**Background**
Plants that fill cement, feed and fertiliser bags still stack many of them by hand. They need a floor-mounted four-axis palletizing robot arm with a bag gripper. The operator runs it in dust for two shifts a day, and its own fitters repair it beside the line with hand tools.

The maker is a small machine builder with a machining shop that buys its castings. Its boring head is too short to bore both side walls of a wide casting in one pass. It will build 200 robots a year.

**Goals**
- Carry 160 kg at the tool flange, gripper included, at 2,350 mm from the waist axis. At that radius the flange face works from 600 to 1,600 mm above the floor.
- Keep the flange level throughout.
- Turn half a turn each way at the waist, because a pallet place straight behind must be reached from either side. Turn the tool 300° each way.
- Reach 75°/s on the three main axes and 170°/s at the tool.
- Repeat within ±1 mm.
- Lift bags of up to 50 kg, up to 380 mm wide and 80 to 140 mm thick, from a roller conveyor.
- Keep hold of the bag if current or air fails.

**Constraints**
- Tool flange to ISO 9409-1-125-6-M10.
- Conveyor rollers are 50 mm in diameter at 75 mm pitch.
- Supply: 400 V three-phase, 8 kW; air at 6 bar. The control cabinet stands apart.
- Sealing to IP54.
- Mass of robot and gripper at most 1,300 kg; base with its connections within 800 x 800 mm.
- The waist, shoulder and elbow need mechanical end stops that take a run-in at rated load and full speed.
- Bearings must be greasable, and hoses, tool lines and any battery changeable on site.

**Design reasoning**

**1. What the load asks**

160 kg weighs 1,570 N. The gripper comes to about 70 kg by estimate, so a 50 kg bag makes 120 kg and leaves a reserve.

I put the waist axis 370 mm behind the shoulder, and the tool axis 210 mm ahead of the wrist pivot. At full radius the payload then acts on the shoulder at 2,350 - 370 - 210 = 1,770 mm, which is 2,780 N m. The arm's own weight raises the largest holding torque to about 4,800 N m by estimate. At the elbow the payload asks 1,570 N x 1.23 m = 1,930 N m with the forearm level, and about 2,400 with the forearm's weight.

**2. Arm lengths follow the stack**

The lower arm is 1,100 mm, the forearm 1,230, and the shoulder stands 640 mm above the floor. The elbow opens to 145°. At 2,350 mm the flange face can rise to about 1,800 mm, and at 600 mm the elbow stands near 99°. The arms could stretch further, so the controller limits the radius.

**3. Links keep the tool level**

A driven tilt axis would have to hold 1,570 N x 0.21 m = 330 N m at the wrist, and would put a motor and reducer at the arm's end. Two parallelograms do it without a drive.

- The first runs from a bridge on the turret to the elbow plate, with short sides of 565 mm.
- The second runs from the elbow plate to the wrist, with short sides of 375 mm.
- The upper link is worst placed 20° from its dead line: 330 / (0.375 x sin 20°) = 2.6 kN from the payload.

**4. The elbow drive sits at the elbow**

A motor at the shoulder with a crank and rod would keep weight low, but adds a third linkage with its own pivots. The elbow's motor and reducer weigh 68 kg. At the low end of full reach they cost the shoulder 68 x 9.81 x 0.75 = 500 N m. I accept that and let a balancer pay for it.

**5. A spring balancer gives the shoulder its reserve**

Without help the shoulder would hold 4,800 N m on a 4,900 N m reducer. A counterweight half a metre behind the joint would need about 320 kg to match the springs at the low end of full reach, and break the mass limit.

Two nested springs in a swinging barrel pull on a lug 222 mm from the shoulder. Their rate is 39 N/mm and their pull 7 to 14.4 kN. They relieve the shoulder by about 1,070 N m with the flange at 600 mm, and by 500 at 1,600 mm. The largest holding torque falls to about 4,000 N m by estimate. The dead point lies 18° forward of upright; behind it the springs pull the arm forward, which limits how stiff they may be.

**6. Four drives**

Cycloidal reducers have little backlash and carry each driven link on their own bearings.

| Axis | Motor | Ratio | Rated / peak, N m | Motor speed |
|---|---|---|---|---|
| Waist | 4.5 kW | 142 | 3,100 / 7,800 | 1,780 rpm at 75°/s |
| Shoulder | 5.5 kW | 193 | 4,900 / 12,250 | 2,730 rpm at 85°/s |
| Elbow | 4.5 kW | 162 | 3,700 / 9,300 | 2,300 rpm at 85°/s |
| Tool | 1.5 kW | 81 | 410 / 1,030 | 2,630 rpm at 195°/s |

All motors may run at 3,000 rpm. The waist turns about 1,660 kg m² by estimate; 7,800 / 1,660 = 4.7 rad/s², so it is at speed in 0.28 s. At the tool, a 160 kg block 0.6 m square has 9.6 kg m², little for 410 N m.

The waist reducer is hollow for the cables, so its motor stands beside it and drives through a 26:104 gear pair.

**7. Iron below, aluminium beyond the elbow**

Base, turret, bridge, lower arm and barrel are ductile iron. The lower arm's shank is a box of about 215 x 122 mm with 12 mm walls; the shoulder's peak torque gives 12,250 N m / 410,000 mm³ = 30 MPa. Forearm, elbow plate, links and wrist are A356, because their weight counts at the shoulder.

The five link pivots share one bearing pattern: two 32008 taper bearings, a shim for preload and a greased cap. The wrist has two 32010 set 48 mm apart, since the upper link pulls well to one side of it.

**8. End stops**

- **Waist.** A fixed stop can't allow a full turn. A dog on the turret pushes a slider 52 mm along a rod, so contact comes 2° past each half turn. Behind a buffer ring a steel tube then folds: 41 kN x 42 mm = 1,720 J. It is renewed after a crash. At 85°/s, like the other main axes, the waist would bring an estimated 1,830 J, and the slider's friction would have to take the rest. Its servo drive is therefore limited to the 75°/s of the brief: 0.5 x 1,660 x 1.31² = 1,420 J, which leaves the tube 300 J. A motor still pushing at its peak adds 7,800 N m x 0.042 / 0.27 = 1,200 J, so a switch that isn't in the model yet must cut it before contact, or the tube must take more.
- **Shoulder and elbow.** Flat strikers squeeze 56 x 80 x 40 mm polyurethane buffers over their whole face. Each takes 1,100 J at half its height. Over those 20 mm a motor at its peak adds 12,250 N m x 0.02 / 0.244 = 1,000 J at the shoulder and 9,300 x 0.02 / 0.212 = 880 J at the elbow. The moving 160 kg bring about 390 J with the wrist 1.5 m from the shoulder, and 270 J at the elbow; arms and rotors bring more, which has to be worked out. So switches must cut these motors before contact too, and the buffers must grow if the rest is still over 1,100 J.
- **Links.** A safety switch at the wrist opens the stop circuit 1° past each levelling limit, and a buffer backs up the end that weight can reach.

**9. A gripper that passes between rollers**

The rollers leave 25 mm gaps. Tines 16 mm wide at 75 mm pitch have 4.5 mm on each side. The jaws leave 422 mm between their upright plates. Pads with 100 mm stroke press on bags from about 65 to 145 mm thick, whether they lie flat on the tines' roots or sag between them.

Each 63 mm cylinder pulls 1,680 N on a 65 mm arm: 109 N m against an estimated 104 in a full swing. An end lock in the cylinder adds 2,000 N x 0.065 m = 130 N m without air. Detented valves stay put when current fails.

**10. Cables and hoses**

The harness lies in a loose half turn inside the base, so about a metre shares the waist's twist. It rises through the waist, follows the arm in a 43 mm hose and hangs in a loop over the elbow. Air and signal cross the tool axis as a coil with couplings at the wrist, so the coil can be changed alone. The battery comes out from outside the connector plate.

**Making 200 a year**

- **Castings:** sand cast, most with cores, with 3 mm stock on machined faces, draft, and on most of them tooling holes or drains for holding.
- **Turret and barrel:** with the short boring head, opposite bores are cut in two holdings. Each casting therefore has a machined outside band that lies in a V-block for both.
- **Pins, caps, spacers and rod:** turned, with bearing seat and seal land in one holding where both occur.
- **Gears:** hobbed, case-hardened and ground on their seats.
- **Gripper:** sawn 6061 bar, milled steel levers and yokes, laser-cut and bent finger banks.

**Assembly and service**

1. Fit stop, harness guide and cable tube to the base.
2. Build the waist reducer into the turret, lower both onto the base on trestles and bolt from below; then anchor the base.
3. Fit the shoulder drive and lower arm.
4. Close the balancer in a press, hang it, fit the bridge and pin its rod.
5. Fit forearm, elbow plate, rear link, wrist and upper link.
6. Fit gripper and hoses, grease, zero the encoders and set the waist's speed limit.

Pivots, reducers and the jaw cylinders' rod ends have grease nipples; the reducers also have outlets for old grease. Plain rod ends have no nipple, and the fitters couldn't grease them.

**Check against the brief**

| Target | Verdict |
|---|---|
| 160 kg at 2,350 mm, flange at 600 to 1,600 mm | Geometry met, to about 1,800 mm; holding torque 82% of rating by estimate, to be tested |
| Level flange | Met by the two parallelograms |
| Waist ±180°, tool ±300° | Met: ±180° and ±360° |
| 75 and 170°/s | Met by motor speed, with 85 and 195°/s, and 75 at the waist, which is limited for its stop; with full load at full radius to be tested |
| ±1 mm | To be tested |
| Bag sizes, rollers | Met: 422 mm wide, 65 to 145 mm thick, 4.5 mm beside each tine |
| Holding a 50 kg bag without air or current | Missed if both fail at once: 130 N m against 160 in the emergency stop. To be tested if one fails: without current 239 N m against 160, without air 130 against 104 in a full swing |
| ISO flange | Met: six M10 on a 125 mm circle, 80 mm pilot, 10 mm dowel |
| 8 kW | To be tested; the motors total 16 kW, so the cycle's power has to be worked out first, and the drives limited if it is over |
| IP54 | To be tested; the bare battery board needs a closed box, as the tub drains into the base |
| 1,300 kg | Met by estimate: 1,150 kg |
| 800 x 800 mm | About 710 x 700 mm with its sockets; to be tested with plugs and cable bends, which have 90 mm |
| End stops | Missed if the motors still push at their peak: 2,620 J against 1,720 at the waist, and at least 1,390 and 1,150 J against 1,100 at shoulder and elbow. Without that push the waist's is met by estimate, and the other two have to be worked out; all to be tested |
| Service on site | Met for hoses, tool lines and battery; greasing met for the arm's pivots, the reducers and the jaw cylinders' rod ends; the jaw shafts' pillow blocks still need nipples in the model |
| Two shifts a day, repair with hand tools | Life of reducers, bearings and springs to be worked out from the cycle. Hand tools missed for the balancer, which needs a press: a screw to relax its springs must be added |

These weak spots stay open:

- Where the forearm is raised furthest, only the switch guards the levelling links, 19° before dead centre; the brakes need about 9°. That end needs a buffer too.
- An emergency stop asks about 160 N m of one jaw. Air and lock together hold that; the lock alone doesn't, and the bag can then fall. The lock by itself must hold more than 160 N m / 0.065 m = 2,460 N, which may take a larger cylinder and some of the 40 kg left in reserve. The next size, with an 80 mm bore, is about 95 mm square, and the middle beams leave 85 mm between them. Beams, yoke, rod end and air lines have to be laid out anew round it.

Please don't release the robot for building until the locks and the end stops are changed, and both tested; the model that follows has neither change yet.

design.py (build123d, millimetres) builds the pieces and their assembly, and ends with product, the parts list, where each made piece names the folder of its shop programs. Its other words: bodies: what moves as one, the first standing still; joins: how the copies of a body hold; joints: a tree, each at 0 in the pose drawn; stops: copies that meet at the end of a range; loops: pins that close a linkage; couples: gears, screws, belts and cables; followers: pushed along until they touch; springs: their two ends; cables: drawn only; order: each copy with the way it comes from, and how far; show: about six seconds of the product at work; stands: false if it is held, hung or bolted down; mounted: what a wall, door or bench holds; pushed: stays until it is moved on; carries: the load of its use; yearly: how many are made in a year; spec: the ratings, loads, sizes and flows of such a product; drives: what moves each axis; tools: tool points with their payload; unit: two parts of one bought reducer or screw; tolerances: datums, sizes and fits that matter, by piece. Part 1 of 5:

FILE: design.py
"""Four-axis palletizing robot, 160 kg at 2350 mm, with a pneumatic bag gripper."""

import math
from collections import defaultdict, namedtuple
from contextlib import contextmanager
from functools import cache

from build123d import *


# ---------------------------------------------------------------- skeleton
# The arm's pieces are drawn in the arm's plane: X to the rear, Y up, Z ("out") toward the hose side.
SHOULDER = (-370, 640)  # J2, from the waist axis and the floor
ARM_LENGTH, ARM_ANGLE = 1100, 60
FOREARM_LENGTH, FOREARM_ANGLE = 1230, 10
REAR_HORN, REAR_HORN_ANGLE = 565, 31  # short side of the first parallelogram
FRONT_HORN, FRONT_HORN_ANGLE = 375, 140  # short side of the second
WRIST_OFFSET = 210  # wrist pivot to J4
BASE_TURN, GRIPPER_TURN = 14, -11
DRAFT = 1.5
STOCK = 3  # on cast faces that are machined
LEAD_IN = 0.8
FIT, PRESS, SLIP = 0.04, 0.02, 0.02  # a pilot is so much smaller than its seat, a journal so much larger than its bearing; an outer ring is twice as tight, or slides

# ---------------------------------------------------------------- drives
Reducer = namedtuple("Reducer", "shaft case flange length front flange_from flange_to case_circle case_bolt case_angles out_circle out_bolt out_angles ratio cranks face_ring")  # cranks: their circle; face_ring: the O-ring round them
Motor = namedtuple("Motor", "square flange pilot circle bolt shaft shaft_length key body stator brake encoder gear wall")  # wall: of the casting under it, in which its screw holes end blind
THREE_GROUPS = [60 + 120 * group + 15 * (k - 2.5) for group in range(3) for k in range(6)]
MODULE, PINION_TEETH, WHEEL_TEETH, GEAR_WIDTH = 2.5, 26, 104, 25
J1_MOTOR_ANGLE = 90 + 4 * 360 / WHEEL_TEETH  # midway between two of the case's screws
J1_REDUCER = Reducer(330, 380, 440, 150, 15, 85, 120, 410, 12, [J1_MOTOR_ANGLE + 22.5 * (k + 0.5) for k in range(16)], 280, 16, range(15, 360, 30), 35.6, 190, 244)
J2_REDUCER = Reducer(250, 280, 325, 135, 14, 40, 70, 303, 12, range(0, 360, 15), 214, 16, THREE_GROUPS, 193, 105, 170)
J3_REDUCER = Reducer(222, 250, 295, 125, 14, 40, 68, 273, 12, range(0, 360, 15), 192, 12, THREE_GROUPS, 162, 95, 165)
J4_REDUCER = Reducer(118, 136, 159, 70, 4, 25, 45, 148, 6, [22.5 * k for k in range(16)], 98, 8, range(15, 360, 30), 81, 48, 78)
BIG_MOTOR = Motor(180, 18, 114.3, 200, 12, 35, 79, 10, 174, 175, 45, 35, 50, 32)
SHOULDER_MOTOR = BIG_MOTOR._replace(stator=205)  # the same frame with a longer stack
SMALL_MOTOR = Motor(130, 12, 110, 145, 8, 22, 55, 8, 126, 115, 35, 28, 34, 22)
END_ROOM = 5  # for grease, between a reducer's end and that wall
BIG_STAND, SMALL_STAND = BIG_MOTOR.wall + END_ROOM, SMALL_MOTOR.wall + END_ROOM
CASE_PILOT, WAIST_PLAY = 19, 0.02  # the waist reducer's two seats are so much over its sizes: with its own fit, the mean play of H7/h7
CORD, SQUEEZED, CASE_RING_Z = 3, 2.5, 9  # the O-rings that keep the grease in
CORNERS = (45, 135, 225, 315)
GEAR_CENTRES = MODULE * (PINION_TEETH + WHEEL_TEETH) / 2
J1_FLOOR = 125  # the waist reducer stands here in the base
GEAR_Z = J1_FLOOR + J1_REDUCER.length + 10
J1_MOTOR_Z = GEAR_Z + BIG_MOTOR.shaft_length + 1
WHEEL_HUB, WHEEL_BORE, WHEEL_CIRCLE = 90, 78, 116
WAIST_BEARING, WAIST_BEARING_Z, WAIST_FLOAT = (90, 115, 13), 318, 0.5  # 61818: pressed on the gear, free to slide in the turret
WAIST_SEAL, WAIST_SEAL_Z = (70, 90, 10), 336
TUBE_D, TUBE_BORE, TUBE_TOP, TUBE_CIRCLE = 70, 60.3, 356, 92
GLAND_Z, GLAND_CIRCLE, GLAND_T, GLAND_TALL = WAIST_SEAL_Z + 16, 104, 4, 26
BUNDLE_D, GUIDE_BORE = 50, 54  # the harness in the waist; guide and gland keep it off the tube
SUMP = (130, 236, 8)  # under the waist reducer's cranks: inside, outside, depth
OUTPUT_OUT = 85  # output faces of J2 and J3
J4_OUTPUT = -137  # below the wrist pivot

# ---------------------------------------------------------------- passive pivots, measured from the face that holds the pin
PIN_HEAD, PIN_HEAD_T, PIN_CIRCLE, PIN_GRIP, PIN_D = 72, 10, 57, 25, 45
PIVOT_GAP, EYE_LENGTH, EYE_R = 3, 60, 52
# Two taper roller bearings: their sizes, the pin's shoulder, the eye's shoulder (the catalogue's least, and the seal's size), the cap, and the span between them
Joint = namedtuple("Joint", "bore outer wide land abutment cap span rollers angle mouth")
LINK_JOINT = Joint(40, 68, 19, PIN_D, 60, 94, 0, 22, 13.9, 56.5)  # 32008
ELBOW_JOINT = LINK_JOINT._replace(span=12)
WRIST_JOINT = Joint(50, 80, 20, 55, 72, 106, 48, 24, 15.75, 66)  # 32010
SEAL_Z, SEAL_T, CAGE_ROOM = 6, 7, 4
RACE_Z = SEAL_Z + SEAL_T + CAGE_ROOM
CAP_T, CAP_SPIGOT, CAP_RIM, WASHER_T = 6, 8, 6, 7
SHIM_T = 0.5  # picked from 0.1 to 1.0 to set the bearings' preload
# The wrist hangs on a stub axle, which eight M10 hold against the forearm's tip
AXLE_FLANGE, AXLE_FLANGE_T, AXLE_SPIGOT, AXLE_SPIGOT_T, AXLE_CIRCLE, AXLE_GRIP = 100, 14, 40, 12, 70, 37
BORE_CAP, HEAD_COVER = (90, 8), (110, 10)
SIX = range(0, 360, 60)

# ---------------------------------------------------------------- base
FOOT_X, FOOT_Y, FOOT_CORNER, FOOT_LONG, FOOT_T = 335, 350, 80, 185, 32
SKIRT_X, SKIRT_Y, SKIRT_R, SKIRT_LEAN, SKIRT_TOP, BASE_WALL = 310, 325, 115, 8, 220, 12
NECK_R, NECK_TOP, TUB_R, TUB_FLOOR = 255, 280, 234, 40
ANCHORS = [(sx * x, sy * y) for x, y in ((305, 215), (200, 320)) for sx in (1, -1) for sy in (1, -1)]
ANCHOR_STUD = 56  # it is bonded into the floor, and drawn from there up
BOX_X, BOX_WIDE, BOX_TOP, WINDOW = 345, 320, 212, (250, 130)  # connector box at the back
WINDOW_Z, BOX_PITCH = 112, (140, 160)
POST_AT, POST_TOP = (-222, 200), 300
LIFT_PITCH, LIFT_TOP, LIFT_BOSS = (486, 500), SKIRT_TOP + 4, 48  # four M20 for eye bolts or fork brackets
# J1's stop: a dog under the turret's front pushes a slider at the base's back up to a buffer ring, 2 degrees past the half turn each way
DOG_FROM, DOG_TO, DOG_WIDE, DOG_BOTTOM = 259, 284, 44, 266
STOP_X, STOP_Z, STOP_ROD, STOP_BORE, STOP_TRAVEL, SLIDER_T, STOP_LUG = 300, 266, 23.812, 24, 52, 40, (56, 32)
STOP_RING = (STOP_ROD - 0.3, 44, 10)
# Behind each ring and its washer a soft steel tube folds up at 41 kN (54 to start it) over 42 mm, and is renewed afterwards. The slider's drag on the rod brakes too.
# The rod lies level with the dog's end, so that it bears a couple of 1.5 kN m at most
CRUSH_D, CRUSH_WALL, CRUSH_LONG, STOP_WASHER = 28.575, 2, 66, (25, 44, 4)
STOP_WASHER_AT = SLIDER_T / 2 + STOP_TRAVEL + STOP_RING[2]
STOP_GAP, STOP_LUG_T = STOP_WASHER_AT + STOP_WASHER[2] + CRUSH_LONG + 1, STOP_LUG[1]  # from the middle to each lug
STOP_PIN = (8, 55)  # a spring pin through each lug holds the rod against that drag

# ---------------------------------------------------------------- turret and balancer
DISC_R, DISC_BOTTOM, DECK, COLLAR_R = 280, 285, 345, 229
DRUM_R, DRUM_NEAR, DRUM_FAR, DRUM_RIM = 180, 70, -120, (186, 30)
ARM_FAR, ARM_NEAR = 75, 197
ARM_MID = (ARM_FAR + ARM_NEAR) / 2
CHEEK_IN, CHEEK_T, CHEEK_TOP = 165, 36, 725  # from the lower arm's middle plane
TRUNNION = (285, 608)
TRUNNION_D, TRUNNION_BUSH, TRUNNION_HEAD, TRUNNION_CIRCLE = 40, (35, 40, 24), 80, 60
BRIDGE_SCREWS = (190, 220, 250)
DOWEL_SUNK = 12  # a round dowel and a diamond pin locate the bridge
TIE_X, TIE_TOP = 240, 420
NOSE_TIP, NOSE_TOP, NOSE_LIP = -662, 565, 8  # the nose's buffer lies behind the lip
J2_RANGE, J3_RANGE = [-5, 120], [-14, 95]
# Each buffer is squeezed flat against a cast seat; its screws only keep it in place. A large one takes 1100 J at half its height
Pad = namedtuple("Pad", "wide long tall screw length pitch")
BUFFER, LARGE_BUFFER = Pad(34, 58, 25, 6, 20, 30), Pad(56, 80, 40, 8, 25, 44)
BUFFER_OUT, BUFFER_FOOT, BUFFER_AIR = 31, 10, 2  # the air is left at the end of a joint's range
# Two strikers on the lower arm's far side meet the large buffers of turret and forearm with their whole face
STRIKER, STRIKER_AT, ELBOW_STRIKER = (80, 42), (244, 26), (212, 22)  # long and thick; from the shoulder; radius and angle from the elbow
SEAT_OFF, BUFFER_FAR = STRIKER[1] / 2 + BUFFER_AIR + LARGE_BUFFER.tall, BUFFER_OUT - LARGE_BUFFER.wide / 2 - 2
ROD_LUG, ROD_LUG_ANGLE, ROD_LUG_R, ROD_SLOT = 222, -111, 47, 38
BARREL_R, BARREL_WALL, BARREL_MOUTH, BARREL_END, BARREL_BOSS = 137, 10, 362, -217, 160  # along the rod, from the trunnions
BAND_R, BAND_FROM = BARREL_R + 10, 250  # the barrel's wide end is turned with its mouth, and is the datum for the trunnions
HEAD_SEAT, HEAD_D, HEAD_T, HEAD_CIRCLE, THROAT = 280, 258, 20, 240, 220
ROD_D, ROD_REACH, SPRING_PLATE_T = 25.4, 610, 18  # eye's centre to the springs' seat
# The springs pull with 7 to 14.4 kN together, at 39 N/mm and 690 MPa at most; the outer one is wound right-handed, the inner one left-handed
OUTER_SPRING, INNER_SPRING = (214, 20, 9, 630), (162, 15, 11.5, 630)  # outside, wire, active coils, free length
SPRING_STEP = 10  # plate and head centre each spring on a step of its own

# ---------------------------------------------------------------- arms and links
HUB = "hub"  # marks a circle that an outline wraps; its other points are corners with their radius
HUB_R, HEAD_R, ARM_WALL = 170, 143, 12
RECESS_R, RECESS_FLOOR, RIB_T, ARM_PARTING = 148, 120, 14, 118
ARM_CLAMPS = ((261, -8), (822, -20))
ARM_CORE_HOLES = ((400, -20), (740, -20))
ROOT_R, ROOT_NEAR, TIP_R, TIP_FAR, TIP_NEAR, FOREARM_WALL = 162, 70, 51, 94, 150, 12
ROOT_FAR = OUTPUT_OUT - J3_REDUCER.length - BIG_STAND
FOREARM_ROWS = [  # from the elbow, bottom, top, far, near
    (20, -152, 156, -62, 67), (220, -110, 149, -56, 67), (420, -75, 140, -42, 67), (620, -47, 127, -16, 82),
    (820, -31, 106, 26, 112), (1020, -33, 74, 76, 138), (1130, -43, 56, 90, 146), (1230, -48, 48, 96, 147)]
FOREARM_HOLLOW, WRIST_OUT = 1150, TIP_FAR - AXLE_FLANGE_T
TYPE_PLATE_AT, TYPE_PLATE = (-315, 32), (96, 46, 1.52)
SIDE_LUG, SIDE_LUG_ANGLE, SIDE_LUG_OUT = (163, 132), 140, 98  # its seat faces the lower arm's front edge as the elbow closes
PLATE_FAR, PLATE_NEAR, PLATE_HUB_R, PLATE_HORN_R = 205, 240, 68, 47
PLATE_WINDOW, HORN_SCOOP = [(36, 106, 13), (104, 182, 10), (10, 182, 12)], (474, 21, 4)  # the scoop in the rear horn: where it ends, its radius and its depth there
POST_PAD = (-150, 258)  # on the plate's upper edge
LINK_MID = PLATE_FAR - PIVOT_GAP - EYE_LENGTH / 2
REAR_LINK_T, UPPER_LINK_T, UPPER_LINK_HALF, UPPER_POCKETS = 42, 35, 33, (80, 355, 630, 905, 1175)
WRIST_R, WRIST_BOTTOM, WRIST_WALL, WRIST_NECK_R, TAIL_R = 108, -55, 12, 84, 66
WRIST_EDGE = ((30, 48), (-222, 228))  # the sloping top edge
# J2 - J3 stays in this range. A switch on the forearm's tip watches a land on the wrist's tail, and opens the stop circuit where that ends, a degree
# past each limit: the brakes have 19 degrees before the links' dead centre at -50, and need 9 from full speed. Weight alone can only
# drive it to the other end, where a buffer on the tip meets the wrist's edge
LEVELLING, TAIL_LAND, LAND_WIDE = (-30, 90), TAIL_R + 6, 20
SWITCH, SWITCH_PITCH, SWITCH_GAP, SWITCH_ANGLE, SWITCH_OUT = (36, 20, 16), 18, 2.5, -13, 82
TIP_BUFFER = (120, 45)  # along the wrist's edge from its rear corner, and out
WRIST_WINDOW = [(-180, 2, 8), (-72, 2, 8), (-72, 32, 12), (-160, 92, 12), (-180, 92, 8)]
# The far wall is cut down for the cables, and sweeps up again into the tail
CABLE_GAP = [(-180, 6, 8), (-78, 6, 80), (-52, 42, 2), (0, 6, 2), (30, 6, 8), (30, 170, 8), (-180, 170, 8)]

# ---------------------------------------------------------------- hose
HOSE_D, CLAMP_HEIGHT, CLAMP_WIDE, CLAMP_RING, CLAMP_EARS, CLAMP_BOSS, HOSE_POST = 43, 60, 25, 31, 38, 16, 36
HOLDER_PITCH, HOLDER_LONG, HOLDER_HIGH, HOLDER_FOOT = 46, 30, 19, 8  # it ends the thin hose on the wrist

# ---------------------------------------------------------------- tool flange and gripper, from the top of its plate
FLANGE_D, FLANGE_T, FLANGE_CIRCLE, FLANGE_PILOT, FLANGE_RECESS = 160, 28, 125, 80, 8  # ISO 9409-1-125-6-M10
SPACER_T, SPACER_NECK, SPACER_FOOT, SPACER_CIRCLE, SPACER_PILOT = 64, 78, 168, 144, 70
GRIP_PLATE, GRIP_SCREWS = (228.6, 260, 19.05), (50, 236)
BLUE_BEAM, BLUE_X = (88.9, 570, 50.8), 66
END_BEAM, END_Y = (476, 38.1, 50.8), 266
MID_BEAM, MID_Y = (604, 25.4, 50.8), 55
BEAM_TOP = -GRIP_PLATE[2] - BLUE_BEAM[2]
BEAM_BOTTOM = BEAM_TOP - END_BEAM[2]
PILLOW_HEIGHT, PILLOW_BOLTS, PILLOW_FOOT = 33.3, 95, 14  # UCP204-12
YOKE_BUSH = (10, 12, 15)
JAW_X, JAW_Z, JAW_SHAFT = 172, BEAM_BOTTOM - PILLOW_HEIGHT, 19.05
BRACKET_Y, BRACKET_T = 290, 19
JAW_BARS, JAW_BAR = ((58, -100), (58, -182)), 19.05  # from the jaw's shaft, outward and up
COMB_T, COMB_TOP, COMB_LEG, COMB_R, COMB_ANGLE, COMB_TOE = 9.53, -84, 134, 16, 81, 135
TINES, TINE_WIDE, TINE_PITCH = 8, 16, 75  # they swing between a conveyor's rollers of 50 at that pitch
COMB_LONG, COMB_SCREWS = (TINES - 1) * TINE_PITCH + TINE_WIDE, (-255, -85, 85, 255)
# A jaw is held shut with 109 N m by air at 6 bar, and with 130 more by its cylinder's end lock, which needs no air. A 50 kg bag and the pad
# ask 104 N m of the outer jaw in a full swing, and 160 in an emergency stop
LEVER, LEVER_ANGLE, LEVER_T = 66, 80, 19
CYLINDER_SIDE, CYLINDER_BODY, CYLINDER_BOLTS, CYLINDER_COLLAR, CYLINDER_STROKE, CYLINDER_REACH = 75, 171, 56.5, 45, 50, 110  # ISO 15552, bore 63
END_LOCK = (30, 24)  # on the cylinder's rear cap: its sprung bolt drops in behind the piston, and the air that opens the jaw lifts it first
YOKE = (76, 84, 20)
PAD_AT, PAD_SIDE, PAD_BODY, PAD_BOLTS, PAD_STROKE, PAD_OUT, PAD_D = (82, 170), 47, 144, 32.5, 100, (15, 92), 80  # ISO 21287, bore 32
SENSOR_BOX_X = 178
BOARD, BOARD_HOLES, BOARD_PLUGS, BOARD_ROWS = (70, 50, 1.6), (60, 40), (-18, -6, 6, 18), (15, -12)

FINE_PITCH = {14: 1.5}  # plugs and couplings
PITCH = {3: 0.5, 4: 0.7, 5: 0.8, 6: 1, 8: 1.25, 10: 1.5, 12: 1.75, 16: 2, 20: 2.5} | FINE_PITCH
TAP_DRILL = {3: 2.5, 4: 3.3, 5: 4.2, 6: 5, 8: 6.8, 10: 8.5, 12: 10.2, 14: 12.5, 16: 14, 20: 17.5}
CLEARANCE = {3: 3.4, 4: 4.5, 5: 5.5, 6: 6.6, 8: 9, 10: 11, 12: 13.5, 16: 17.5}
COUNTERBORE = {5: 10, 6: 11, 8: 15, 10: 18, 12: 20, 16: 26}
SCREW_HEAD = {3: (5.5, 2.5), 4: (7, 3), 5: (8.5, 4), 6: (10, 5), 8: (13, 6), 10: (16, 8), 12: (18, 10), 16: (24, 14)}  # across, key
ON_BASE = (Align.CENTER, Align.CENTER, Align.MIN)


# ================================================================ places
def polar(length, angle, start=(0, 0)):
    return start[0] + length * math.cos(math.radians(angle)), start[1] + length * math.sin(math.radians(angle))


def up(z):
    return Pos(0, 0, z)


def spin(angle):
    return Rot(0, 0, angle)


def ring(frame, circle, angles):
    """Places on a bolt circle about the frame's Z."""
    return [frame * spin(angle) * Pos(circle / 2, 0, 0) for angle in angles]


def grid(frame, x, y):
    return [frame * Pos(i * x / 2, j * y / 2, 0) for i in ((1, -1) if x else (0,)) for j in ((1, -1) if y else (0,))]


def moved(places, z):
    return [place * up(z) for place in places]


FLIP = Rot(180, 0, 0)
SIDE = Rot(90, 0, 0)  # the arm's plane, as it lies in the room
FACING_X = Rot(0, 90, 0)
REAR = polar(REAR_HORN, REAR_HORN_ANGLE)
FRONT = polar(FRONT_HORN, FRONT_HORN_ANGLE)
ELBOW = polar(ARM_LENGTH, ARM_ANGLE, SHOULDER)
WRIST = polar(-FOREARM_LENGTH, FOREARM_ANGLE, ELBOW)
BRIDGE_PIN = polar(REAR_HORN, REAR_HORN_ANGLE, SHOULDER)
LUG = polar(ROD_LUG, ROD_LUG_ANGLE)
ROD_PIN = polar(ROD_LUG, ROD_LUG_ANGLE + ARM_ANGLE, SHOULDER)
ROD_OUT = math.dist(ROD_PIN, TRUNNION)
SPRING_SEAT = ROD_OUT - ROD_REACH
SPRING_FITTED = HEAD_SEAT - SPRING_SEAT
WRIST_SLOPE = Pos(*WRIST_EDGE[0], 0) * spin(math.degrees(math.atan2(WRIST_EDGE[0][1] - WRIST_EDGE[1][1], WRIST_EDGE[0][0] - WRIST_EDGE[1][0])))


# ================================================================ ways of drawing
def outline(nodes, inset=0):
    """A smooth face through nodes that run counter-clockwise: (x, y, radius) is a rounded corner, (x, y, radius, HUB) a circle."""
    wraps = [n[2] if len(n) > 3 else 0 for n in nodes]
    headings = []
    for k, a in enumerate(nodes):
        j = (k + 1) % len(nodes)
        b = nodes[j]
        headings.append(math.atan2(b[1] - a[1], b[0] - a[0]) + math.asin((wraps[k] - wraps[j]) / math.dist(a[:2], b[:2])))
    arcs = []
    for k, (x, y, r, *hub) in enumerate(nodes):
        start, turn = headings[k - 1], (headings[k] - headings[k - 1]) % math.tau
        if not hub:
            turn = turn - math.tau if turn > math.pi else turn
            r = math.copysign(r, turn)
            x, y = x - r / math.cos(turn / 2) * math.sin(start + turn / 2), y + r / math.cos(turn / 2) * math.cos(start + turn / 2)
        arcs.append([(x + (r - inset) * math.sin(start + turn * t), y - (r - inset) * math.cos(start + turn * t)) for t in (0, 0.5, 1)])
    edges = []
    for arc, following in zip(arcs, arcs[1:] + arcs[:1]):
        edges += [Edge.make_three_point_arc(*arc), Edge.make_line(arc[2], following[0])]
    return Face(Wire(edges))


def oblong(x0, y0, x1, y1, r):
    return [(x0, y0, r), (x1, y0, r), (x1, y1, r), (x0, y1, r)]


def centred(x, y, r):
    return outline(oblong(-x / 2, -y / 2, x / 2, y / 2, r))


def slab(face, low, high, parting=None, edge=0, draft=DRAFT):
    """A cast plate of that outline from low to high, with draft both ways from the parting and rounded edges."""
    parting = (low + high) / 2 if parting is None else parting
    with BuildPart(mode=Mode.PRIVATE) as plate:
        for end in (low, high):
            if end != parting:
                extrude(up(parting) * (face if end > parting else face.mirror(Plane.XY)), abs(end - parting), dir=(0, 0, math.copysign(1, end - parting)), taper=draft)
        if edge:
            levels = plate.edges().group_by(Axis.Z)
            fillet([e for level, end in ((0, low), (-1, high)) if end != parting for e in levels[level]], edge)
    return plate.part


def rod(d, low, high, at=Pos()):
    return at * up(low) * Solid.make_cylinder(d / 2, high - low)


def boss(d, root, top, at=Pos(), draft=2):
    """A round cast boss, d across at its top."""
    cone = Solid.make_cone(d / 2 + abs(top - root) * math.tan(math.radians(draft)), d / 2, abs(top - root))
    return at * up(root) * (Pos() if top > root else FLIP) * cone


def blend(casting, solids, radius):
    """Adds these solids to the casting that is being built, with a fillet where they meet it."""
    add(solids)
    fillet(casting.edges(Select.NEW), radius)


def turned(profile):
    """A profile of (radius, z), turned about Z."""
    return Solid.revolve(Face(Wire.make_polygon([(r, 0, z) for r, z in profile])), 360, Axis.Z)


# A machined feature: its places have their Z pointing out of the metal. cored: the hole that is there before; above: metal over its mouth.
Cut = namedtuple("Cut", "kind name places d depth cored above", defaults=(0, 0))


def faced(name, place, d, cored=0):
    return Cut("face", name, [place], d, 0, cored, STOCK + 0.5)


def pocket(name, place, d, depth, cored=0, above=0):
    return Cut("pocket", name, [place], d, depth, cored, above)


def seat(name, place, d, depth, cored=0, above=0, lead_in=True):
    return Cut("seat" if lead_in else "bore", name, [place], d, depth, cored, above)


def spigot(name, place, d, depth):
    """An outside diameter, cut from a cast one."""
    return Cut("spigot", name, [place], d, depth)


def drilled(name, places, d, depth, above=0):
    return Cut("drill", name, places, d, depth, 0, above)


def reamed(name, places, d, depth):
    return Cut("ream", name, places, d, depth)


def tapped(name, places, m, depth, above=0):
    return Cut("tap", name, places, m, depth, 0, above)


def sunk(name, places, d, above):
    """A flat counterbore or spot face whose floor is at the place."""
    return Cut("sink", name, places, d, 0, 0, above)


def under_thread(m):
    return 3 * PITCH[m]


def cutter(cut):
    r, top, bottom = cut.d / 2, cut.above, -cut.depth
    if cut.kind == "seat":
        return turned([(0, 0), (r + LEAD_IN, 0), (r, -LEAD_IN), (r, bottom), (0, bottom)])
    if cut.kind == "tap":
        core, end = TAP_DRILL[cut.d] / 2, bottom - under_thread(cut.d)
        return turned([(0, top), (r, top), (r, bottom), (core, bottom), (core, end), (0, end)])
    if cut.kind == "spigot":
        return turned([(r, 1), (r + 2 * STOCK, 1), (r + 2 * STOCK, bottom), (r, bottom)])
    if cut.kind == "square":
        return Solid.extrude(outline(oblong(-r, -r, r, r, 31.5)), (0, 0, top))
    if cut.kind == "lead-in":
        return turned([(0, 0), (r + LEAD_IN, 0), (r - 0.5, -LEAD_IN - 0.5), (0, -LEAD_IN - 0.5)])
    if cut.kind == "countersink":
        return turned([(0, 0), (r, 0), (0, -r)])
    return rod(cut.d, bottom, top)


def machine(cuts):
    """Takes these features out of the part that is being built."""
    for cut in cuts:
        tool = cutter(cut)
        add([place * tool for place in cut.places], mode=Mode.SUBTRACT, clean=False)


def pin_seat(pivot):
    """Where a pivot pin is held: its head lies in a counterbore."""
    floor = pivot * FLIP * up(PIN_GRIP)
    return [pocket("pin head", floor * up(PIN_HEAD_T), PIN_HEAD + 1, PIN_HEAD_T, above=1), seat("pin bore", floor, PIN_D, PIN_GRIP + 1),
            tapped("pin screws", ring(floor, PIN_CIRCLE, SIX), 6, 19)]


def pin_end(joint):
    return RACE_Z + 2 * joint.wide + joint.span


def eye_end(joint):
    return pin_end(joint) + CAP_SPIGOT


def cap_screws(face, joint):
    return ring(face, joint.cap - 2 * CAP_RIM, CORNERS)


def eye_core(joint=LINK_JOINT):
    """The cast hole; behind the seal it stays as cast."""
    return joint.land + 6


def bearing_seat(pivot, joint=LINK_JOINT, across=2 * EYE_R + 6):
    """The eye that takes a pivot's seal, bearings and cap, all from the cap's side. The first cup is tight; the second, which the shim sets, slides."""
    end, step_z, core = eye_end(joint), RACE_Z + joint.wide, eye_core(joint)
    return [faced("cap face", pivot * up(end), across, core), seat("bearing bore", pivot * up(end), joint.outer + SLIP, end - step_z, core),
            seat("first cup", pivot * up(step_z), joint.outer - 2 * PRESS, joint.wide, core, lead_in=False),
            seat("seal bore", pivot * up(RACE_Z), joint.abutment, RACE_Z - SEAL_Z, core, lead_in=joint is not WRIST_JOINT), tapped("cap screws", cap_screws(pivot * up(end), joint), 6, 17)]


def buffer_screws(size, seats):
    return tapped("buffer screws", [place for pad in seats for place in grid(pad, 0, size.pitch)], size.screw, size.length - BUFFER_FOOT + 4, 1)


def buffer_seat(frame, x, y, facing, out=BUFFER_OUT):
    """A seat at x, y of a frame in the arm's plane; it faces +Y (1) or -Y (-1), and the buffer lies along X."""
    return frame * Pos(x, y, out) * Rot(-90 * facing, 0, 0) * spin(90)


def grease_inlets(places, way):
    """Each reducer is flushed from a nipple at its motor's end, past the cranks, to an outlet behind its output face."""
    return [tapped("grease inlets", places, 6, 11, 1), drilled("grease ways", moved(places, -11), 5, way)]


def grease_outlet(place, way):
    return [tapped("grease outlet", [place], 14, 13, 1), drilled("outlet way", [place], 8, way)]


def cored_hole(d, low, high, parting, at=Pos()):
    """A cast hole with draft from both ends, d across at the parting."""
    return [boss(d, end, parting, at) for end in (low - 1, high + 1)]


def motor_seat(face, motor, across, shape="face", in_line=True):
    """in_line: the pilot goes right through the wall, so that it can be bored in one holding with the reducer's seat."""
    if in_line:
        pilot = [seat("motor pilot", face * up(-motor.wall) * FLIP, motor.pilot, motor.wall + STOCK + 0.5, above=1, lead_in=False), Cut("lead-in", "motor pilot", [face], motor.pilot, 0)]
    else:
        pilot = [seat("motor pilot", face, motor.pilot, 7, above=STOCK + 0.5), pocket("way for the gear", face * up(-7), motor.gear + 26, motor.wall - 5)]
    return [faced("motor face", face, across)._replace(kind=shape), *pilot, tapped("motor screws", ring(face, motor.circle, CORNERS), motor.bolt, 1.5 * motor.bolt + 3)]


def case_seat(output, unit, mouth, spare=4):
    """The seat of a reducer's case, sunk from a mouth that lies so far from the unit's output face."""
    face = output * up(unit.flange_to) * FLIP
    rim = [pocket("room for the flange", output * up(mouth) * FLIP, unit.flange + 4, unit.flange_to - mouth, unit.flange - 2)] if mouth < unit.flange_to else []
    return rim + [faced("flange face", face, unit.flange + spare, unit.case - 6), seat("case pilot", face, unit.case, CASE_PILOT, unit.case - 6),
                  tapped("case screws", ring(face, unit.case_circle, unit.case_angles), unit.case_bolt, 2 * unit.case_bolt + 6)]


def case_room(unit, mouth):
    """The cored room for a reducer, with its stock, about the unit's own axis."""
    r, step = unit.case / 2, unit.flange_to - STOCK
    rim = [(unit.flange / 2 - 1, mouth - 30), (unit.flange / 2 - 1, step), (r - 3, step)] if mouth < unit.flange_to else [(r - 3, mouth - 30)]
    pilot_end, end = unit.flange_to + CASE_PILOT - 2, unit.length + END_ROOM
    inner = [(r - 3, end)] if unit is J4_REDUCER else [(r - 3, pilot_end), (r + 2, pilot_end), (r + 2, end)]  # the small case ends inside its pilot
    return turned([(0, mouth - 30), *rim, *inner, (0, end)])


# ================================================================ base
BOX_FACE = Pos(BOX_X, 0, -STOCK) * Rot(0, -1, 0) * up(WINDOW_Z + STOCK) * FACING_X * spin(90)
BOX_SCREWS = [BOX_FACE * place for place in GridLocations(*BOX_PITCH, 3, 2)]
EARTH_PAD = Pos(TUB_R + 15, 0, 150) * FACING_X  # on the tub, behind the plate
BASE_DRAINS = grid(up(J1_FLOOR + 8), 350, 210)
UNDER_TUB = up(J1_FLOOR - TUB_FLOOR) * FLIP
WAIST_HEADS = ring(UNDER_TUB * up(-2), J1_REDUCER.out_circle, J1_REDUCER.out_angles)
WAIST_OUTLET, BUNDLE_PAD = UNDER_TUB * Pos(*polar(J1_REDUCER.cranks / 2, -30), 0), UNDER_TUB * spin(65) * Pos(178, 0, 0)
LIFT_PADS = grid(up(LIFT_TOP), *LIFT_PITCH)
STOP_AXIS = Pos(STOP_X, 0, STOP_Z) * SIDE
STOP_PINS = grid(Pos(STOP_X + STOP_LUG[0] / 2, 0, STOP_Z) * FACING_X, 0, 2 * STOP_GAP + STOP_LUG_T)
BASE_CUTS = [
    seat("reducer pilot", up(J1_FLOOR + 8), J1_REDUCER.shaft + WAIST_PLAY, 8), pocket("O-ring seat", up(J1_FLOOR), TUBE_D + 8, SQUEEZED, TUBE_D - 10),
    seat("cable tube pilot", up(J1_FLOOR - SQUEEZED), TUBE_D, TUB_FLOOR - 1, TUBE_D - 10, lead_in=False),
    sunk("screw heads", WAIST_HEADS, COUNTERBORE[16] + 2, 3), drilled("reducer screws", WAIST_HEADS, CLEARANCE[16], TUB_FLOOR),
    *grease_outlet(WAIST_OUTLET, TUB_FLOOR - SUMP[2] + 2), tapped("harness clip", [BUNDLE_PAD], 6, 12, 1), tapped("lifting threads", LIFT_PADS, 20, 34, 1),
    reamed("stop rod", [STOP_AXIS * side * up(STOP_GAP + STOP_LUG_T + 1) for side in (Pos(), FLIP)], STOP_BORE, STOP_LUG_T + 4), drilled("stop rod pins", STOP_PINS, STOP_PIN[0], STOP_LUG[0] + 4, 1),
    tapped("cable tube screws", ring(up(J1_FLOOR), TUBE_CIRCLE, CORNERS), 6, 15),
    faced("neck", up(NECK_TOP), 2 * NECK_R + 8, 2 * TUB_R - 4),
    drilled("anchors", [Pos(x, y, FOOT_T) for x, y in ANCHORS], 22, FOOT_T + 4, 1),
    drilled("drains", BASE_DRAINS, 8, 24, 1),
    tapped("plate screws", BOX_SCREWS, 6, 15, 2), tapped("earth screw", [EARTH_PAD], 5, 9, 1), tapped("mastering post", [Pos(*POST_AT, SKIRT_TOP + 20)], 10, 18, 1)]


def skirt(inset):
    """The flared wall of the base, scalloped over the anchors."""
    with BuildPart(mode=Mode.PRIVATE) as wall:
        add(slab(outline(oblong(-SKIRT_X, -SKIRT_Y, SKIRT_X, SKIRT_Y, SKIRT_R), inset), -STOCK, SKIRT_TOP - inset, -STOCK, 22 - inset, SKIRT_LEAN))
        add([boss(2 * (24 + inset), SKIRT_TOP + 10, -10, Pos(x, y, 0)) for x, y in ANCHORS], mode=Mode.SUBTRACT)
    return wall.part


@cache
def base_skin():
    x, y, c, n = FOOT_X, FOOT_Y, FOOT_CORNER, FOOT_LONG
    foot = slab(outline([(x - 50, y - n, 6), (x, y - n, 12), (x, y - c, 20), (x - c, y, 20), (x - n, y, 12), (x - n, y - 50, 6)]), -STOCK, FOOT_T, -STOCK, 4)
    with BuildPart() as base:
        add(skirt(0))
        blend(base, boss(2 * NECK_R, SKIRT_TOP - 20, NECK_TOP + STOCK), 8)
        add([foot, foot.mirror(Plane.XZ), foot.mirror(Plane.YZ), spin(180) * foot])
        blend(base, slab(outline(oblong(250, -BOX_WIDE / 2, BOX_X, BOX_WIDE / 2, 12)), -STOCK, BOX_TOP, -STOCK, 8, 1), 6)
        for at, size, top in ((POST_AT, (44, 44), 20), ((-248, 95), (48, 70), 26), ((178, -215), (90, 56), 42)):  # blocks for the mastering gauges
            add(Pos(*at, 0) * slab(outline(oblong(-size[0] / 2, -size[1] / 2, size[0] / 2, size[1] / 2, 8)), SKIRT_TOP - 11, SKIRT_TOP + top, SKIRT_TOP - 11, 4))
        add([boss(LIFT_BOSS, -40, 0, pad) for pad in LIFT_PADS])
        flare = 2 * (STOP_Z + STOCK) * math.tan(math.radians(1))  # each lug is a buttress that runs down the box's side, and ends level with the neck as cast
        lug = slab(centred(STOP_LUG[0] + flare, STOP_LUG_T + flare, 10), -STOCK, NECK_TOP + STOCK, -STOCK, 2, 1)
        add([place * lug for place in grid(Pos(STOP_X, 0, 0), 0, 2 * STOP_GAP + STOP_LUG_T)])
        inner, outer, floor = SUMP[0] / 2, SUMP[1] / 2, J1_FLOOR - SUMP[2]
        sump = turned([(inner, J1_FLOOR + 5), (inner + 3, floor), (outer - 3, floor), (outer, J1_FLOOR + 5)])
        add([boss(2 * TUB_R, NECK_TOP + 10, J1_FLOOR + 8, draft=1), boss(J1_REDUCER.shaft - 2 * STOCK, J1_FLOOR + 9, J1_FLOOR + STOCK), sump], mode=Mode.SUBTRACT)
    return base.part


@cache
def base_room():
    """Under the skirt and round the tub, open to the floor and to the connector box."""
    with BuildPart() as room:
        add(skirt(BASE_WALL))
        add(turned([(0, J1_FLOOR - TUB_FLOOR), (165, J1_FLOOR - TUB_FLOOR), (195, J1_FLOOR - 12), (TUB_R + 2, J1_FLOOR - 12), (TUB_R + 15, J1_FLOOR + 5), (TUB_R + 15, SKIRT_TOP), (0, SKIRT_TOP)]), mode=Mode.SUBTRACT)
        add([boss(24, -25, 0, BUNDLE_PAD), *[boss(LIFT_BOSS - 8, 0, -50, pad) for pad in LIFT_PADS]], mode=Mode.SUBTRACT)
        add(boss(TUBE_D - 2 * STOCK - 3, J1_FLOOR - TUB_FLOOR - 1, J1_FLOOR + STOCK))
        extrude(BOX_FACE * outline(oblong(-WINDOW[0] / 2, -WINDOW[1] / 2, WINDOW[0] / 2, WINDOW[1] / 2, 15)), -88)
        extrude(up(-STOCK) * outline(oblong(255, -WINDOW[0] / 2 + 8, BOX_X - 20, WINDOW[0] / 2 - 8, 10)), WINDOW_Z)
    return room.part


def make_base():
    with BuildPart() as base:
        add(base_skin())
        add(base_room(), mode=Mode.SUBTRACT)
        split(bisect_by=Plane.XY)  # the machined underside
        machine(BASE_CUTS)
    return base.part


# ================================================================ turret
J2_OUTPUT = SIDE * Pos(*SHOULDER, OUTPUT_OUT) * FLIP
J2_MOTOR = J2_OUTPUT * up(J2_REDUCER.length + BIG_STAND)
J1_MOTOR = spin(J1_MOTOR_ANGLE - 90) * Pos(0, GEAR_CENTRES, J1_MOTOR_Z)
COLLAR_Z = J1_FLOOR + J1_REDUCER.flange_to
COLLAR = up(COLLAR_Z) * FLIP
# Where the deck is open the case's screws go down through it into nuts; under motor, pedestal and tie they go up into the collar
OPEN_DECK = [a for a in J1_REDUCER.case_angles if 20 < a % 360 < 80 or 240 < a % 360 < 350]
CASE_HEADS = ring(up(DECK), J1_REDUCER.case_circle, OPEN_DECK)
COLLAR_TAPS = [place * FLIP for place in ring(up(COLLAR_Z), J1_REDUCER.case_circle, [a for a in J1_REDUCER.case_angles if a not in OPEN_DECK])]
CHEEK_FACES = [SIDE * Pos(*TRUNNION, ARM_MID) * side * up(CHEEK_IN + CHEEK_T) for side in (Pos(), FLIP)]
BRIDGE_FEET = [[Pos(x, -ARM_MID + side * (CHEEK_IN + CHEEK_T / 2), CHEEK_TOP) for x in BRIDGE_SCREWS] for side in (-1, 1)]
BRIDGE_DOWELS = [foot[0] * Pos(-17, 0, 0) for foot in BRIDGE_FEET]
TURRET_CLAMPS = [Pos(TIE_X + 4, -215, 385) * FACING_X, SIDE * Pos(-50, 383, ARM_MID + CHEEK_IN + CHEEK_T + 3) * spin(90)]
LEANING_BACK, LEANING_FORWARD = (SIDE * Pos(*SHOULDER, 0) * spin(ARM_ANGLE + end) for end in J2_RANGE)
BACK_LUG = STRIKER_AT[1] - SEAT_OFF
BACK_PAD, NOSE_PAD = buffer_seat(LEANING_BACK, STRIKER_AT[0], BACK_LUG, 1), buffer_seat(LEANING_FORWARD, STRIKER_AT[0], STRIKER_AT[1] + SEAT_OFF, -1)
FIXTURE_DOWEL = spin(J1_MOTOR_ANGLE + 90) * Pos(J1_REDUCER.case_circle / 2, 0, 0) * COLLAR  # it clocks the collar in the fixture
DRUM_LIFT = Pos(SHOULDER[0], J2_MOTOR.position.Y - BIG_MOTOR.wall / 2, SHOULDER[1] + DRUM_RIM[0])  # the turret is lifted here, over the motor's wall, and by the bridge's threads
WAIST_INLET, SHOULDER_INLET = Pos(*polar(150, 50), DECK), J2_MOTOR * Pos(0, -118, 0)
GLAND_SCREWS = ring(up(GLAND_Z), GLAND_CIRCLE, CORNERS)
TURRET_CUTS = [
    faced("collar", COLLAR, 2 * COLLAR_R + 8, J1_REDUCER.case - 6), seat("J1 case pilot", COLLAR, J1_REDUCER.case + WAIST_PLAY, 20, J1_REDUCER.case - 6),
    spigot("datum on the collar", COLLAR, 2 * COLLAR_R - 8, DISC_BOTTOM - COLLAR_Z - 2),
    seat("centre gear bearing", up(315) * FLIP, WAIST_BEARING[1] + SLIP, WAIST_BEARING_Z + WAIST_BEARING[2] + WAIST_FLOAT - 315),
    pocket("room for the inner ring", up(WAIST_BEARING_Z + WAIST_BEARING[2]) * FLIP, 106, 4),
    seat("tube seal", up(WAIST_SEAL_Z - 1) * FLIP, WAIST_SEAL[1], WAIST_SEAL[2] + 1), pocket("seal lip", up(WAIST_SEAL_Z + WAIST_SEAL[2]) * FLIP, TUBE_D + 6, 7),
    *motor_seat(J1_MOTOR, BIG_MOTOR, 192, "square", in_line=False),
    drilled("J1 case screws", CASE_HEADS, CLEARANCE[12], DECK - COLLAR_Z + 4, 1), tapped("J1 collar screws", COLLAR_TAPS, 12, 26), tapped("lifting thread", [DRUM_LIFT], 20, 34, 1),
    *[faced("bridge pad", foot[1], 136) for foot in BRIDGE_FEET], tapped("bridge screws", BRIDGE_FEET[0] + BRIDGE_FEET[1], 10, 24), reamed("bridge dowels", BRIDGE_DOWELS, 6, 13),
    *case_seat(J2_OUTPUT, J2_REDUCER, OUTPUT_OUT - DRUM_NEAR - 1), *motor_seat(J2_MOTOR, BIG_MOTOR, 270),
    *[cut for face in CHEEK_FACES for cut in (faced("trunnion face", face, TRUNNION_HEAD + 16), seat("trunnion bore", face, TRUNNION_D, CHEEK_T + 2))],
    tapped("trunnion screws", [p for face in CHEEK_FACES for p in ring(face, TRUNNION_CIRCLE, SIX)], 6, 16),
    tapped("hose clamps", TURRET_CLAMPS, 8, 18, 1), buffer_screws(LARGE_BUFFER, [NOSE_PAD, BACK_PAD]), reamed("fixture dowel", [FIXTURE_DOWEL], 12, 14),
    *grease_inlets([WAIST_INLET, SHOULDER_INLET], 24), tapped("gland screws", GLAND_SCREWS, 5, 10, 1),
    drilled("tooling holes", [Pos(*polar(252, a), DECK) for a in (24, 60, -40, -100)], 8, 20, 1)]
CHEEK_BACK = [(216, 320, 14), (262, 432, 150), (*TRUNNION, 62, HUB), (278, 700, 28), (278, CHEEK_TOP + STOCK, 7), (160, CHEEK_TOP + STOCK, 7)]
NEAR_CHEEK = [(-190, 320, 8), *CHEEK_BACK, (158, 618, 120), (-45, 508, 300)]
FAR_CHEEK = [(62, 320, 7), *CHEEK_BACK, (158, 612, 130), (80, 480, 200)]
PEDESTAL = [(306, -290, -120, -150, 150), (350, -385, -132, -160, 140), (390, -434, -143, -70, 124), (470, -502, -162, -66, 112), (560, -530, -192, -64, 110)]  # z, x0, x1, y0, y1


def pedestal(inset):
    rows = [(341, -352, -134, -145, 138), (378, -416, -140, -62, 128), *PEDESTAL[3:]] if inset else PEDESTAL
    return Solid.make_loft([(up(z) * outline(oblong(x0 + 1.3 * inset, y0 + inset, x1 - inset, y1 - inset, 40 - inset))).outer_wire() for z, x0, x1, y0, y1 in rows], ruled=True)


@cache
def turret_skin():
    near, far = ARM_MID + CHEEK_IN, ARM_MID - CHEEK_IN
    with BuildPart() as turret:
        add(slab(Face(Wire.make_circle(DISC_R)), DISC_BOTTOM, DECK, DISC_BOTTOM + 14, 8))
        add(boss(2 * COLLAR_R - 3, DISC_BOTTOM + 1, COLLAR_Z - STOCK))
        blend(turret, pedestal(0), 3)
        add(slab(outline(oblong(-DOG_TO, -DOG_WIDE / 2, -DOG_FROM, DOG_WIDE / 2, 4)), DOG_BOTTOM, DISC_BOTTOM + 25, DOG_BOTTOM + 15, 2))
        add(SIDE * Pos(*SHOULDER, 0) * slab(Face(Wire.make_circle(DRUM_R)), DRUM_FAR, DRUM_NEAR - 10, edge=5))
        add(SIDE * Pos(*SHOULDER, 0) * slab(Face(Wire.make_circle(DRUM_RIM[0])), DRUM_NEAR - DRUM_RIM[1], DRUM_NEAR, edge=4))
        add(boss(44, -16, 0, DRUM_LIFT))
        add(LEANING_BACK * slab(outline([(115, -120, 5), (290, BACK_LUG - 30, 10), (290, BACK_LUG, 5), (115, BACK_LUG, 5)]), BUFFER_FAR - 2, DRUM_NEAR - 4.5, edge=3, draft=0))
        nose = slab(outline([(NOSE_TIP, 508, 12), (-485, 462, 12), (-485, NOSE_TOP, 8), (NOSE_TIP, NOSE_TOP, 12)]), BUFFER_FAR - 4, DRUM_NEAR - 1, edge=3, draft=0)
        recess = slab(outline(oblong(NOSE_TIP - 10, NOSE_PAD.position.Z, NOSE_PAD.position.X + LARGE_BUFFER.long / 2 + 12, NOSE_TOP + 20, 5)), -20, DRUM_NEAR - 1 - NOSE_LIP, -20, draft=0)
        add(SIDE * (nose - recess))
        add(SIDE * slab(outline(NEAR_CHEEK), near, near + CHEEK_T, edge=5))
        add(SIDE * slab(outline(FAR_CHEEK), far - CHEEK_T, far, edge=5))
        add(slab(outline([(-160, -near - 20, 20), (222, -near - 20, 20), (222, -far + 20, 20), (-160, -far + 20, 20)]), 324, DECK - 1, edge=4))  # floor between the cheeks
        add(SIDE * slab(outline(oblong(TIE_X - 28, 326, TIE_X - 4, TIE_TOP, 8)), far - 12, near + 12, draft=0))
        add([boss(TRUNNION_HEAD + 8, -8, STOCK, face) for face in CHEEK_FACES])
        blend(turret, [boss(40, -16, 0, clamp) for clamp in TURRET_CLAMPS], 2.5)
        blend(turret, [J1_MOTOR * slab(outline(oblong(-93, -93, 93, 93, 28)), -30, STOCK, -30), boss(120, DECK - 2, GLAND_Z)], 3)
    return turret.part


@cache
def turret_rooms():
    """Grease room of the waist gears, groove under the disc's rim, room of the shoulder reducer, motor shroud and the hollow pedestal."""
    r = J1_REDUCER.case / 2
    with BuildPart() as gears:
        add(turned([(0, COLLAR_Z - 30), (r - 3, COLLAR_Z - 30), (r - 3, COLLAR_Z + 19), (r + 2, COLLAR_Z + 19), (r + 2, 303), (r - 10, 315), (0, 315)]))
        add(rod(MODULE * (PINION_TEETH + 2) + 12, GEAR_Z - 12 - J1_MOTOR_Z, 4 - BIG_MOTOR.wall, J1_MOTOR))
    with BuildPart() as hollow:
        add(pedestal(15))
        add(rod(2 * DRUM_R - 6, -200, 200, SIDE * Pos(*SHOULDER, 0)), mode=Mode.SUBTRACT)
        add(SIDE * slab(outline(oblong(-370, 378, -220, 436, 24)), -190, -60, draft=0))
    shroud = boss(2 * DRUM_R - 44, 70, STOCK, J2_MOTOR)
    with BuildPart() as groove:
        add(turned([(COLLAR_R + 2, DISC_BOTTOM - 5), (DISC_R - 14, DISC_BOTTOM - 5), (DISC_R - 17, DECK - 22), (DISC_R - 23, DECK - 16), (COLLAR_R + 9, DECK - 16), (COLLAR_R + 3, DECK - 22)]))
        extrude(up(DISC_BOTTOM - 10) * outline(oblong(-DISC_R, -DOG_WIDE, 10 - COLLAR_R, DOG_WIDE, 4)), DECK - DISC_BOTTOM, mode=Mode.SUBTRACT)  # a web behind the dog
    return [gears.part, groove.part, J2_OUTPUT * case_room(J2_REDUCER, OUTPUT_OUT - DRUM_NEAR), shroud, hollow.part]


def make_turret():
    with BuildPart() as turret:
        add(turret_skin())
        add(turret_rooms(), mode=Mode.SUBTRACT)
        machine(TURRET_CUTS)
    return turret.part


# ================================================================ bridge over the balancer: it carries the rear link's fixed pin
BRIDGE_PIVOT = SIDE * Pos(*BRIDGE_PIN, PLATE_FAR) * FLIP
BRIDGE_FOOT_T = 22
BRIDGE_HEADS = moved(BRIDGE_FEET[0] + BRIDGE_FEET[1], BRIDGE_FOOT_T)
BRIDGE_CUTS = [*[faced("foot", foot[1] * FLIP, 136) for foot in BRIDGE_FEET], *pin_seat(BRIDGE_PIVOT),
               drilled("foot screws", [place * FLIP for foot in BRIDGE_FEET for place in foot], CLEARANCE[10], BRIDGE_FOOT_T + 2),
               reamed("dowels", [place * FLIP for place in BRIDGE_DOWELS], 6, 10), sunk("screw heads", BRIDGE_HEADS, COUNTERBORE[10], 72)]


@cache
def bridge_skin():
    foot, near, far = CHEEK_TOP - STOCK, -ARM_MID - CHEEK_IN, -ARM_MID + CHEEK_IN
    side = [(160, foot - 20, 4), (278, foot - 20, 4), (276, 800, 110), (218, 886, 160), (*BRIDGE_PIN, PLATE_HORN_R, HUB), (160, 838, 85)]
    arch = [(near - CHEEK_T, foot, 2), (near, foot, 2), (near, 762, 30), (-225, 826, 50), (-95, 826, 50), (far, 758, 30), (far, foot, 2), (far + CHEEK_T, foot, 2), (far + CHEEK_T, 772, 30),
            (-100, 868, 50), (-PLATE_FAR, 868, 6), (-PLATE_FAR, 1000, 2), (-PLATE_NEAR, 1000, 2), (-PLATE_NEAR, 874, 14), (near - CHEEK_T, 772, 30)]
    with BuildPart() as bridge:
        extrude(SIDE * outline(side), 400, both=True)
        extrude(Plane.YZ * outline(arch), 400, both=True, mode=Mode.INTERSECT)
    return bridge.part


def make_bridge():
    with BuildPart() as bridge:
        add(bridge_skin())
        machine(BRIDGE_CUTS)
    return bridge.part

# ================================================================ lower arm
ARM_OUTLINE = [(0, 0, HUB_R, HUB), (-124, -132, 110), (*LUG, ROD_LUG_R, HUB), (45, -166, 130), (660, -118, 6000), (ARM_LENGTH, 0, HEAD_R, HUB), (900, 86, 480), (470, 86, 2000)]
ARM_HOLLOW = [(70, -164, 20), (660, -118, 5000), (ARM_LENGTH, 0, HEAD_R, HUB), (900, 86, 480), (470, 86, 2000), (70, 160, 20)]
RIB_TURN = -ARM_ANGLE
J2_ON_ARM = spin(RIB_TURN) * up(OUTPUT_OUT)
J3_ON_ARM = Pos(ARM_LENGTH, 0, OUTPUT_OUT)
J2_HEADS = ring(J2_ON_ARM * up(RECESS_FLOOR - 2 - OUTPUT_OUT), J2_REDUCER.out_circle, J2_REDUCER.out_angles)
J3_HEADS = ring(J3_ON_ARM * up(23), J3_REDUCER.out_circle, J3_REDUCER.out_angles)
ELBOW_PIVOT = Pos(ARM_LENGTH, 0, ARM_NEAR)
LUG_FACE = Pos(*LUG, ARM_NEAR - 2)
ARM_CLAMP_PADS = [Pos(x, y, ARM_NEAR + CLAMP_BOSS) * spin(90) for x, y in ARM_CLAMPS]
HUB_TOOLING, HEAD_TOOLING = ring(spin(RIB_TURN) * up(RECESS_FLOOR), 268, (60, 180, 300)), ring(ELBOW_PIVOT, 246, (10, 50))
EYE_SEAT, EYE_SHOULDER, EYE_PIN_D = ARM_MID - ROD_SLOT / 2 - 2, 32, 25  # the rod end is clamped between the pin's shoulder and a spacer that lies here
HUB_DIMPLE, HEAD_SUMP = RECESS_FLOOR + 22, (160, 13)
SHOULDER_OUTLET, ELBOW_OUTLET = up(HUB_DIMPLE), Pos(ARM_LENGTH + HEAD_R - 1, 0, OUTPUT_OUT + 8) * FACING_X
COVER_SEAT = J3_ON_ARM * up(HEAD_SUMP[1]) * FLIP  # an end cover shuts the grease out of the hollow arm
ARM_LIFT = Pos(430, -145, ARM_PARTING) * SIDE  # over the centre of weight
STRIKERS = [Pos(*STRIKER_AT, 0), Pos(ARM_LENGTH, 0, 0) * spin(180 + ELBOW_STRIKER[1]) * Pos(ELBOW_STRIKER[0], 0, 0)]
ARM_CUTS = [
    seat("J2 pilot", up(ARM_FAR) * FLIP, J2_REDUCER.shaft, OUTPUT_OUT - ARM_FAR, 150), seat("J3 pilot", Pos(ARM_LENGTH, 0, ARM_FAR) * FLIP, J3_REDUCER.shaft, OUTPUT_OUT - ARM_FAR, 100),
    pocket("grease room", J3_ON_ARM * FLIP, *HEAD_SUMP, 100), seat("end cover", COVER_SEAT, *HEAD_COVER, 100), *pin_seat(ELBOW_PIVOT),
    *grease_outlet(SHOULDER_OUTLET, 44), *grease_outlet(ELBOW_OUTLET, HEAD_R - HEAD_SUMP[0] / 2 + 2), tapped("lifting thread", [ARM_LIFT], 12, 28, 1),
    sunk("J2 screw heads", J2_HEADS, COUNTERBORE[16], 3), drilled("J2 screws", J2_HEADS, CLEARANCE[16], RECESS_FLOOR - ARM_FAR),
    drilled("driver holes", moved(J3_HEADS, ARM_NEAR - OUTPUT_OUT - 23), 22, ARM_WALL + 3, 1), sunk("J3 screw heads", J3_HEADS, COUNTERBORE[12], 3), drilled("J3 screws", J3_HEADS, CLEARANCE[12], 35),
    pocket("rod pin head", LUG_FACE, TRUNNION_HEAD + 1, 0, above=3), seat("rod pin shoulder", LUG_FACE, EYE_SHOULDER, LUG_FACE.position.Z - EYE_SEAT), seat("rod pin bore", Pos(*LUG, EYE_SEAT), EYE_PIN_D, 20, lead_in=False),
    tapped("rod pin screws", ring(LUG_FACE, TRUNNION_CIRCLE, SIX), 6, 16), tapped("hose clamps", ARM_CLAMP_PADS, 8, 18, 1),
    drilled("tooling holes", HUB_TOOLING + HEAD_TOOLING + [place * up(ARM_FAR - ARM_NEAR) * FLIP for place in HEAD_TOOLING], 8, RECESS_FLOOR - ARM_FAR + 3, 1)]


@cache
def lower_arm_skin():
    with BuildPart() as recess:
        add(up(ARM_NEAR + 1) * FLIP * slab(Face(Wire.make_circle(RECESS_R)), 0, ARM_NEAR + 1 - RECESS_FLOOR, 0, 10, 3))
        add(boss(78, RECESS_FLOOR - 1, RECESS_FLOOR + 48, draft=3), mode=Mode.SUBTRACT)
        rib = slab(outline(oblong(30, -RIB_T / 2 - 2, RECESS_R + 12, RIB_T / 2 + 2, 5)), RECESS_FLOOR - 1, RECESS_FLOOR + 42, RECESS_FLOOR - 1, 0, 2)
        add([spin(RIB_TURN + angle) * rib for angle in (0, 120, 240)], mode=Mode.SUBTRACT)
        fillet(recess.edges().filter_by(GeomType.LINE).filter_by_position(Axis.Z, RECESS_FLOOR - 0.1, RECESS_FLOOR + 0.1), 4)
        add(boss(42, RECESS_FLOOR + 50, HUB_DIMPLE, draft=5))
    with BuildPart() as arm:
        add(slab(outline(ARM_OUTLINE), ARM_FAR, ARM_NEAR, ARM_PARTING, 8, 1.1))
        add([recess.part, boss(J2_REDUCER.shaft - 8, ARM_FAR - 1, OUTPUT_OUT - STOCK, draft=5), boss(150, ARM_FAR, RECESS_FLOOR - 18, draft=12)], mode=Mode.SUBTRACT)
        blend(arm, [boss(40, -CLAMP_BOSS - 2, 0, pad, 12) for pad in ARM_CLAMP_PADS], 6)
        striker = slab(centred(STRIKER[0] + 2, STRIKER[1] + 2, 6), BUFFER_FAR, ARM_FAR + 2, ARM_FAR + 2, 2, 1.1)
        blend(arm, [place * striker for place in STRIKERS], 4)
        add(Pos(ARM_LIFT.position.X, ARM_LIFT.position.Y + 9, 0) * slab(centred(38, 18, 4), ARM_PARTING - 19, ARM_PARTING + 19, edge=2, draft=1.1))
    return arm.part


@cache
def lower_arm_rooms():
    """The hollow of shank and head with its three prints, and the slot for the balancer's rod eye."""
    with BuildPart() as hollow:
        add(slab(outline(ARM_HOLLOW, ARM_WALL), ARM_FAR + ARM_WALL, ARM_NEAR - ARM_WALL, edge=6))
        add(rod(2 * RECESS_R + 28, 0, 300), mode=Mode.SUBTRACT)
        add([boss(230, ARM_FAR, OUTPUT_OUT + 25, Pos(ARM_LENGTH, 0, 0), 10), boss(90, ARM_NEAR, ARM_NEAR - PIN_GRIP - PIN_HEAD_T, Pos(ARM_LENGTH, 0, 0), 15)], mode=Mode.SUBTRACT)
        add(Pos(ARM_LENGTH, 0, 0) * slab(outline(oblong(100, -13, HEAD_R, 13, 4)), ARM_FAR, OUTPUT_OUT + 21, ARM_FAR, 3), mode=Mode.SUBTRACT)  # rib round the grease outlet
        add([place * slab(outline(oblong(-RIB_T / 2, -65, RIB_T / 2, 130, 6)), ARM_FAR, ARM_NEAR) for place in STRIKERS], mode=Mode.SUBTRACT)  # a web behind each striker
        add([boss(64, ARM_FAR + ARM_WALL + 2, ARM_FAR - 40, Pos(x, y, 0)) for x, y in ARM_CORE_HOLES] + [boss(100, OUTPUT_OUT + 27, ARM_FAR - 40, Pos(ARM_LENGTH, 0, 0))])
    with BuildPart() as slot:
        add(slab(outline(oblong(-190, -300, 60, -120, 20)), ARM_MID - ROD_SLOT / 2, ARM_MID + ROD_SLOT / 2, ARM_PARTING))
        add(rod(2 * HUB_R + 10, 0, 300), mode=Mode.SUBTRACT)
    return [hollow.part, slot.part]


def make_lower_arm():
    with BuildPart() as arm:
        add(lower_arm_skin())
        add(lower_arm_rooms(), mode=Mode.SUBTRACT)
        machine(ARM_CUTS)
    return arm.part


# ================================================================ forearm: it runs from the elbow toward -X
J3_OUTPUT = up(OUTPUT_OUT) * FLIP
J3_MOTOR = J3_OUTPUT * up(J3_REDUCER.length + BIG_STAND)
WRIST_PIVOT = Pos(-FOREARM_LENGTH, 0, WRIST_OUT) * FLIP
TIP_FACE, TIP_COVER = WRIST_PIVOT * up(-AXLE_FLANGE_T), Pos(-FOREARM_LENGTH, 0, TIP_NEAR)
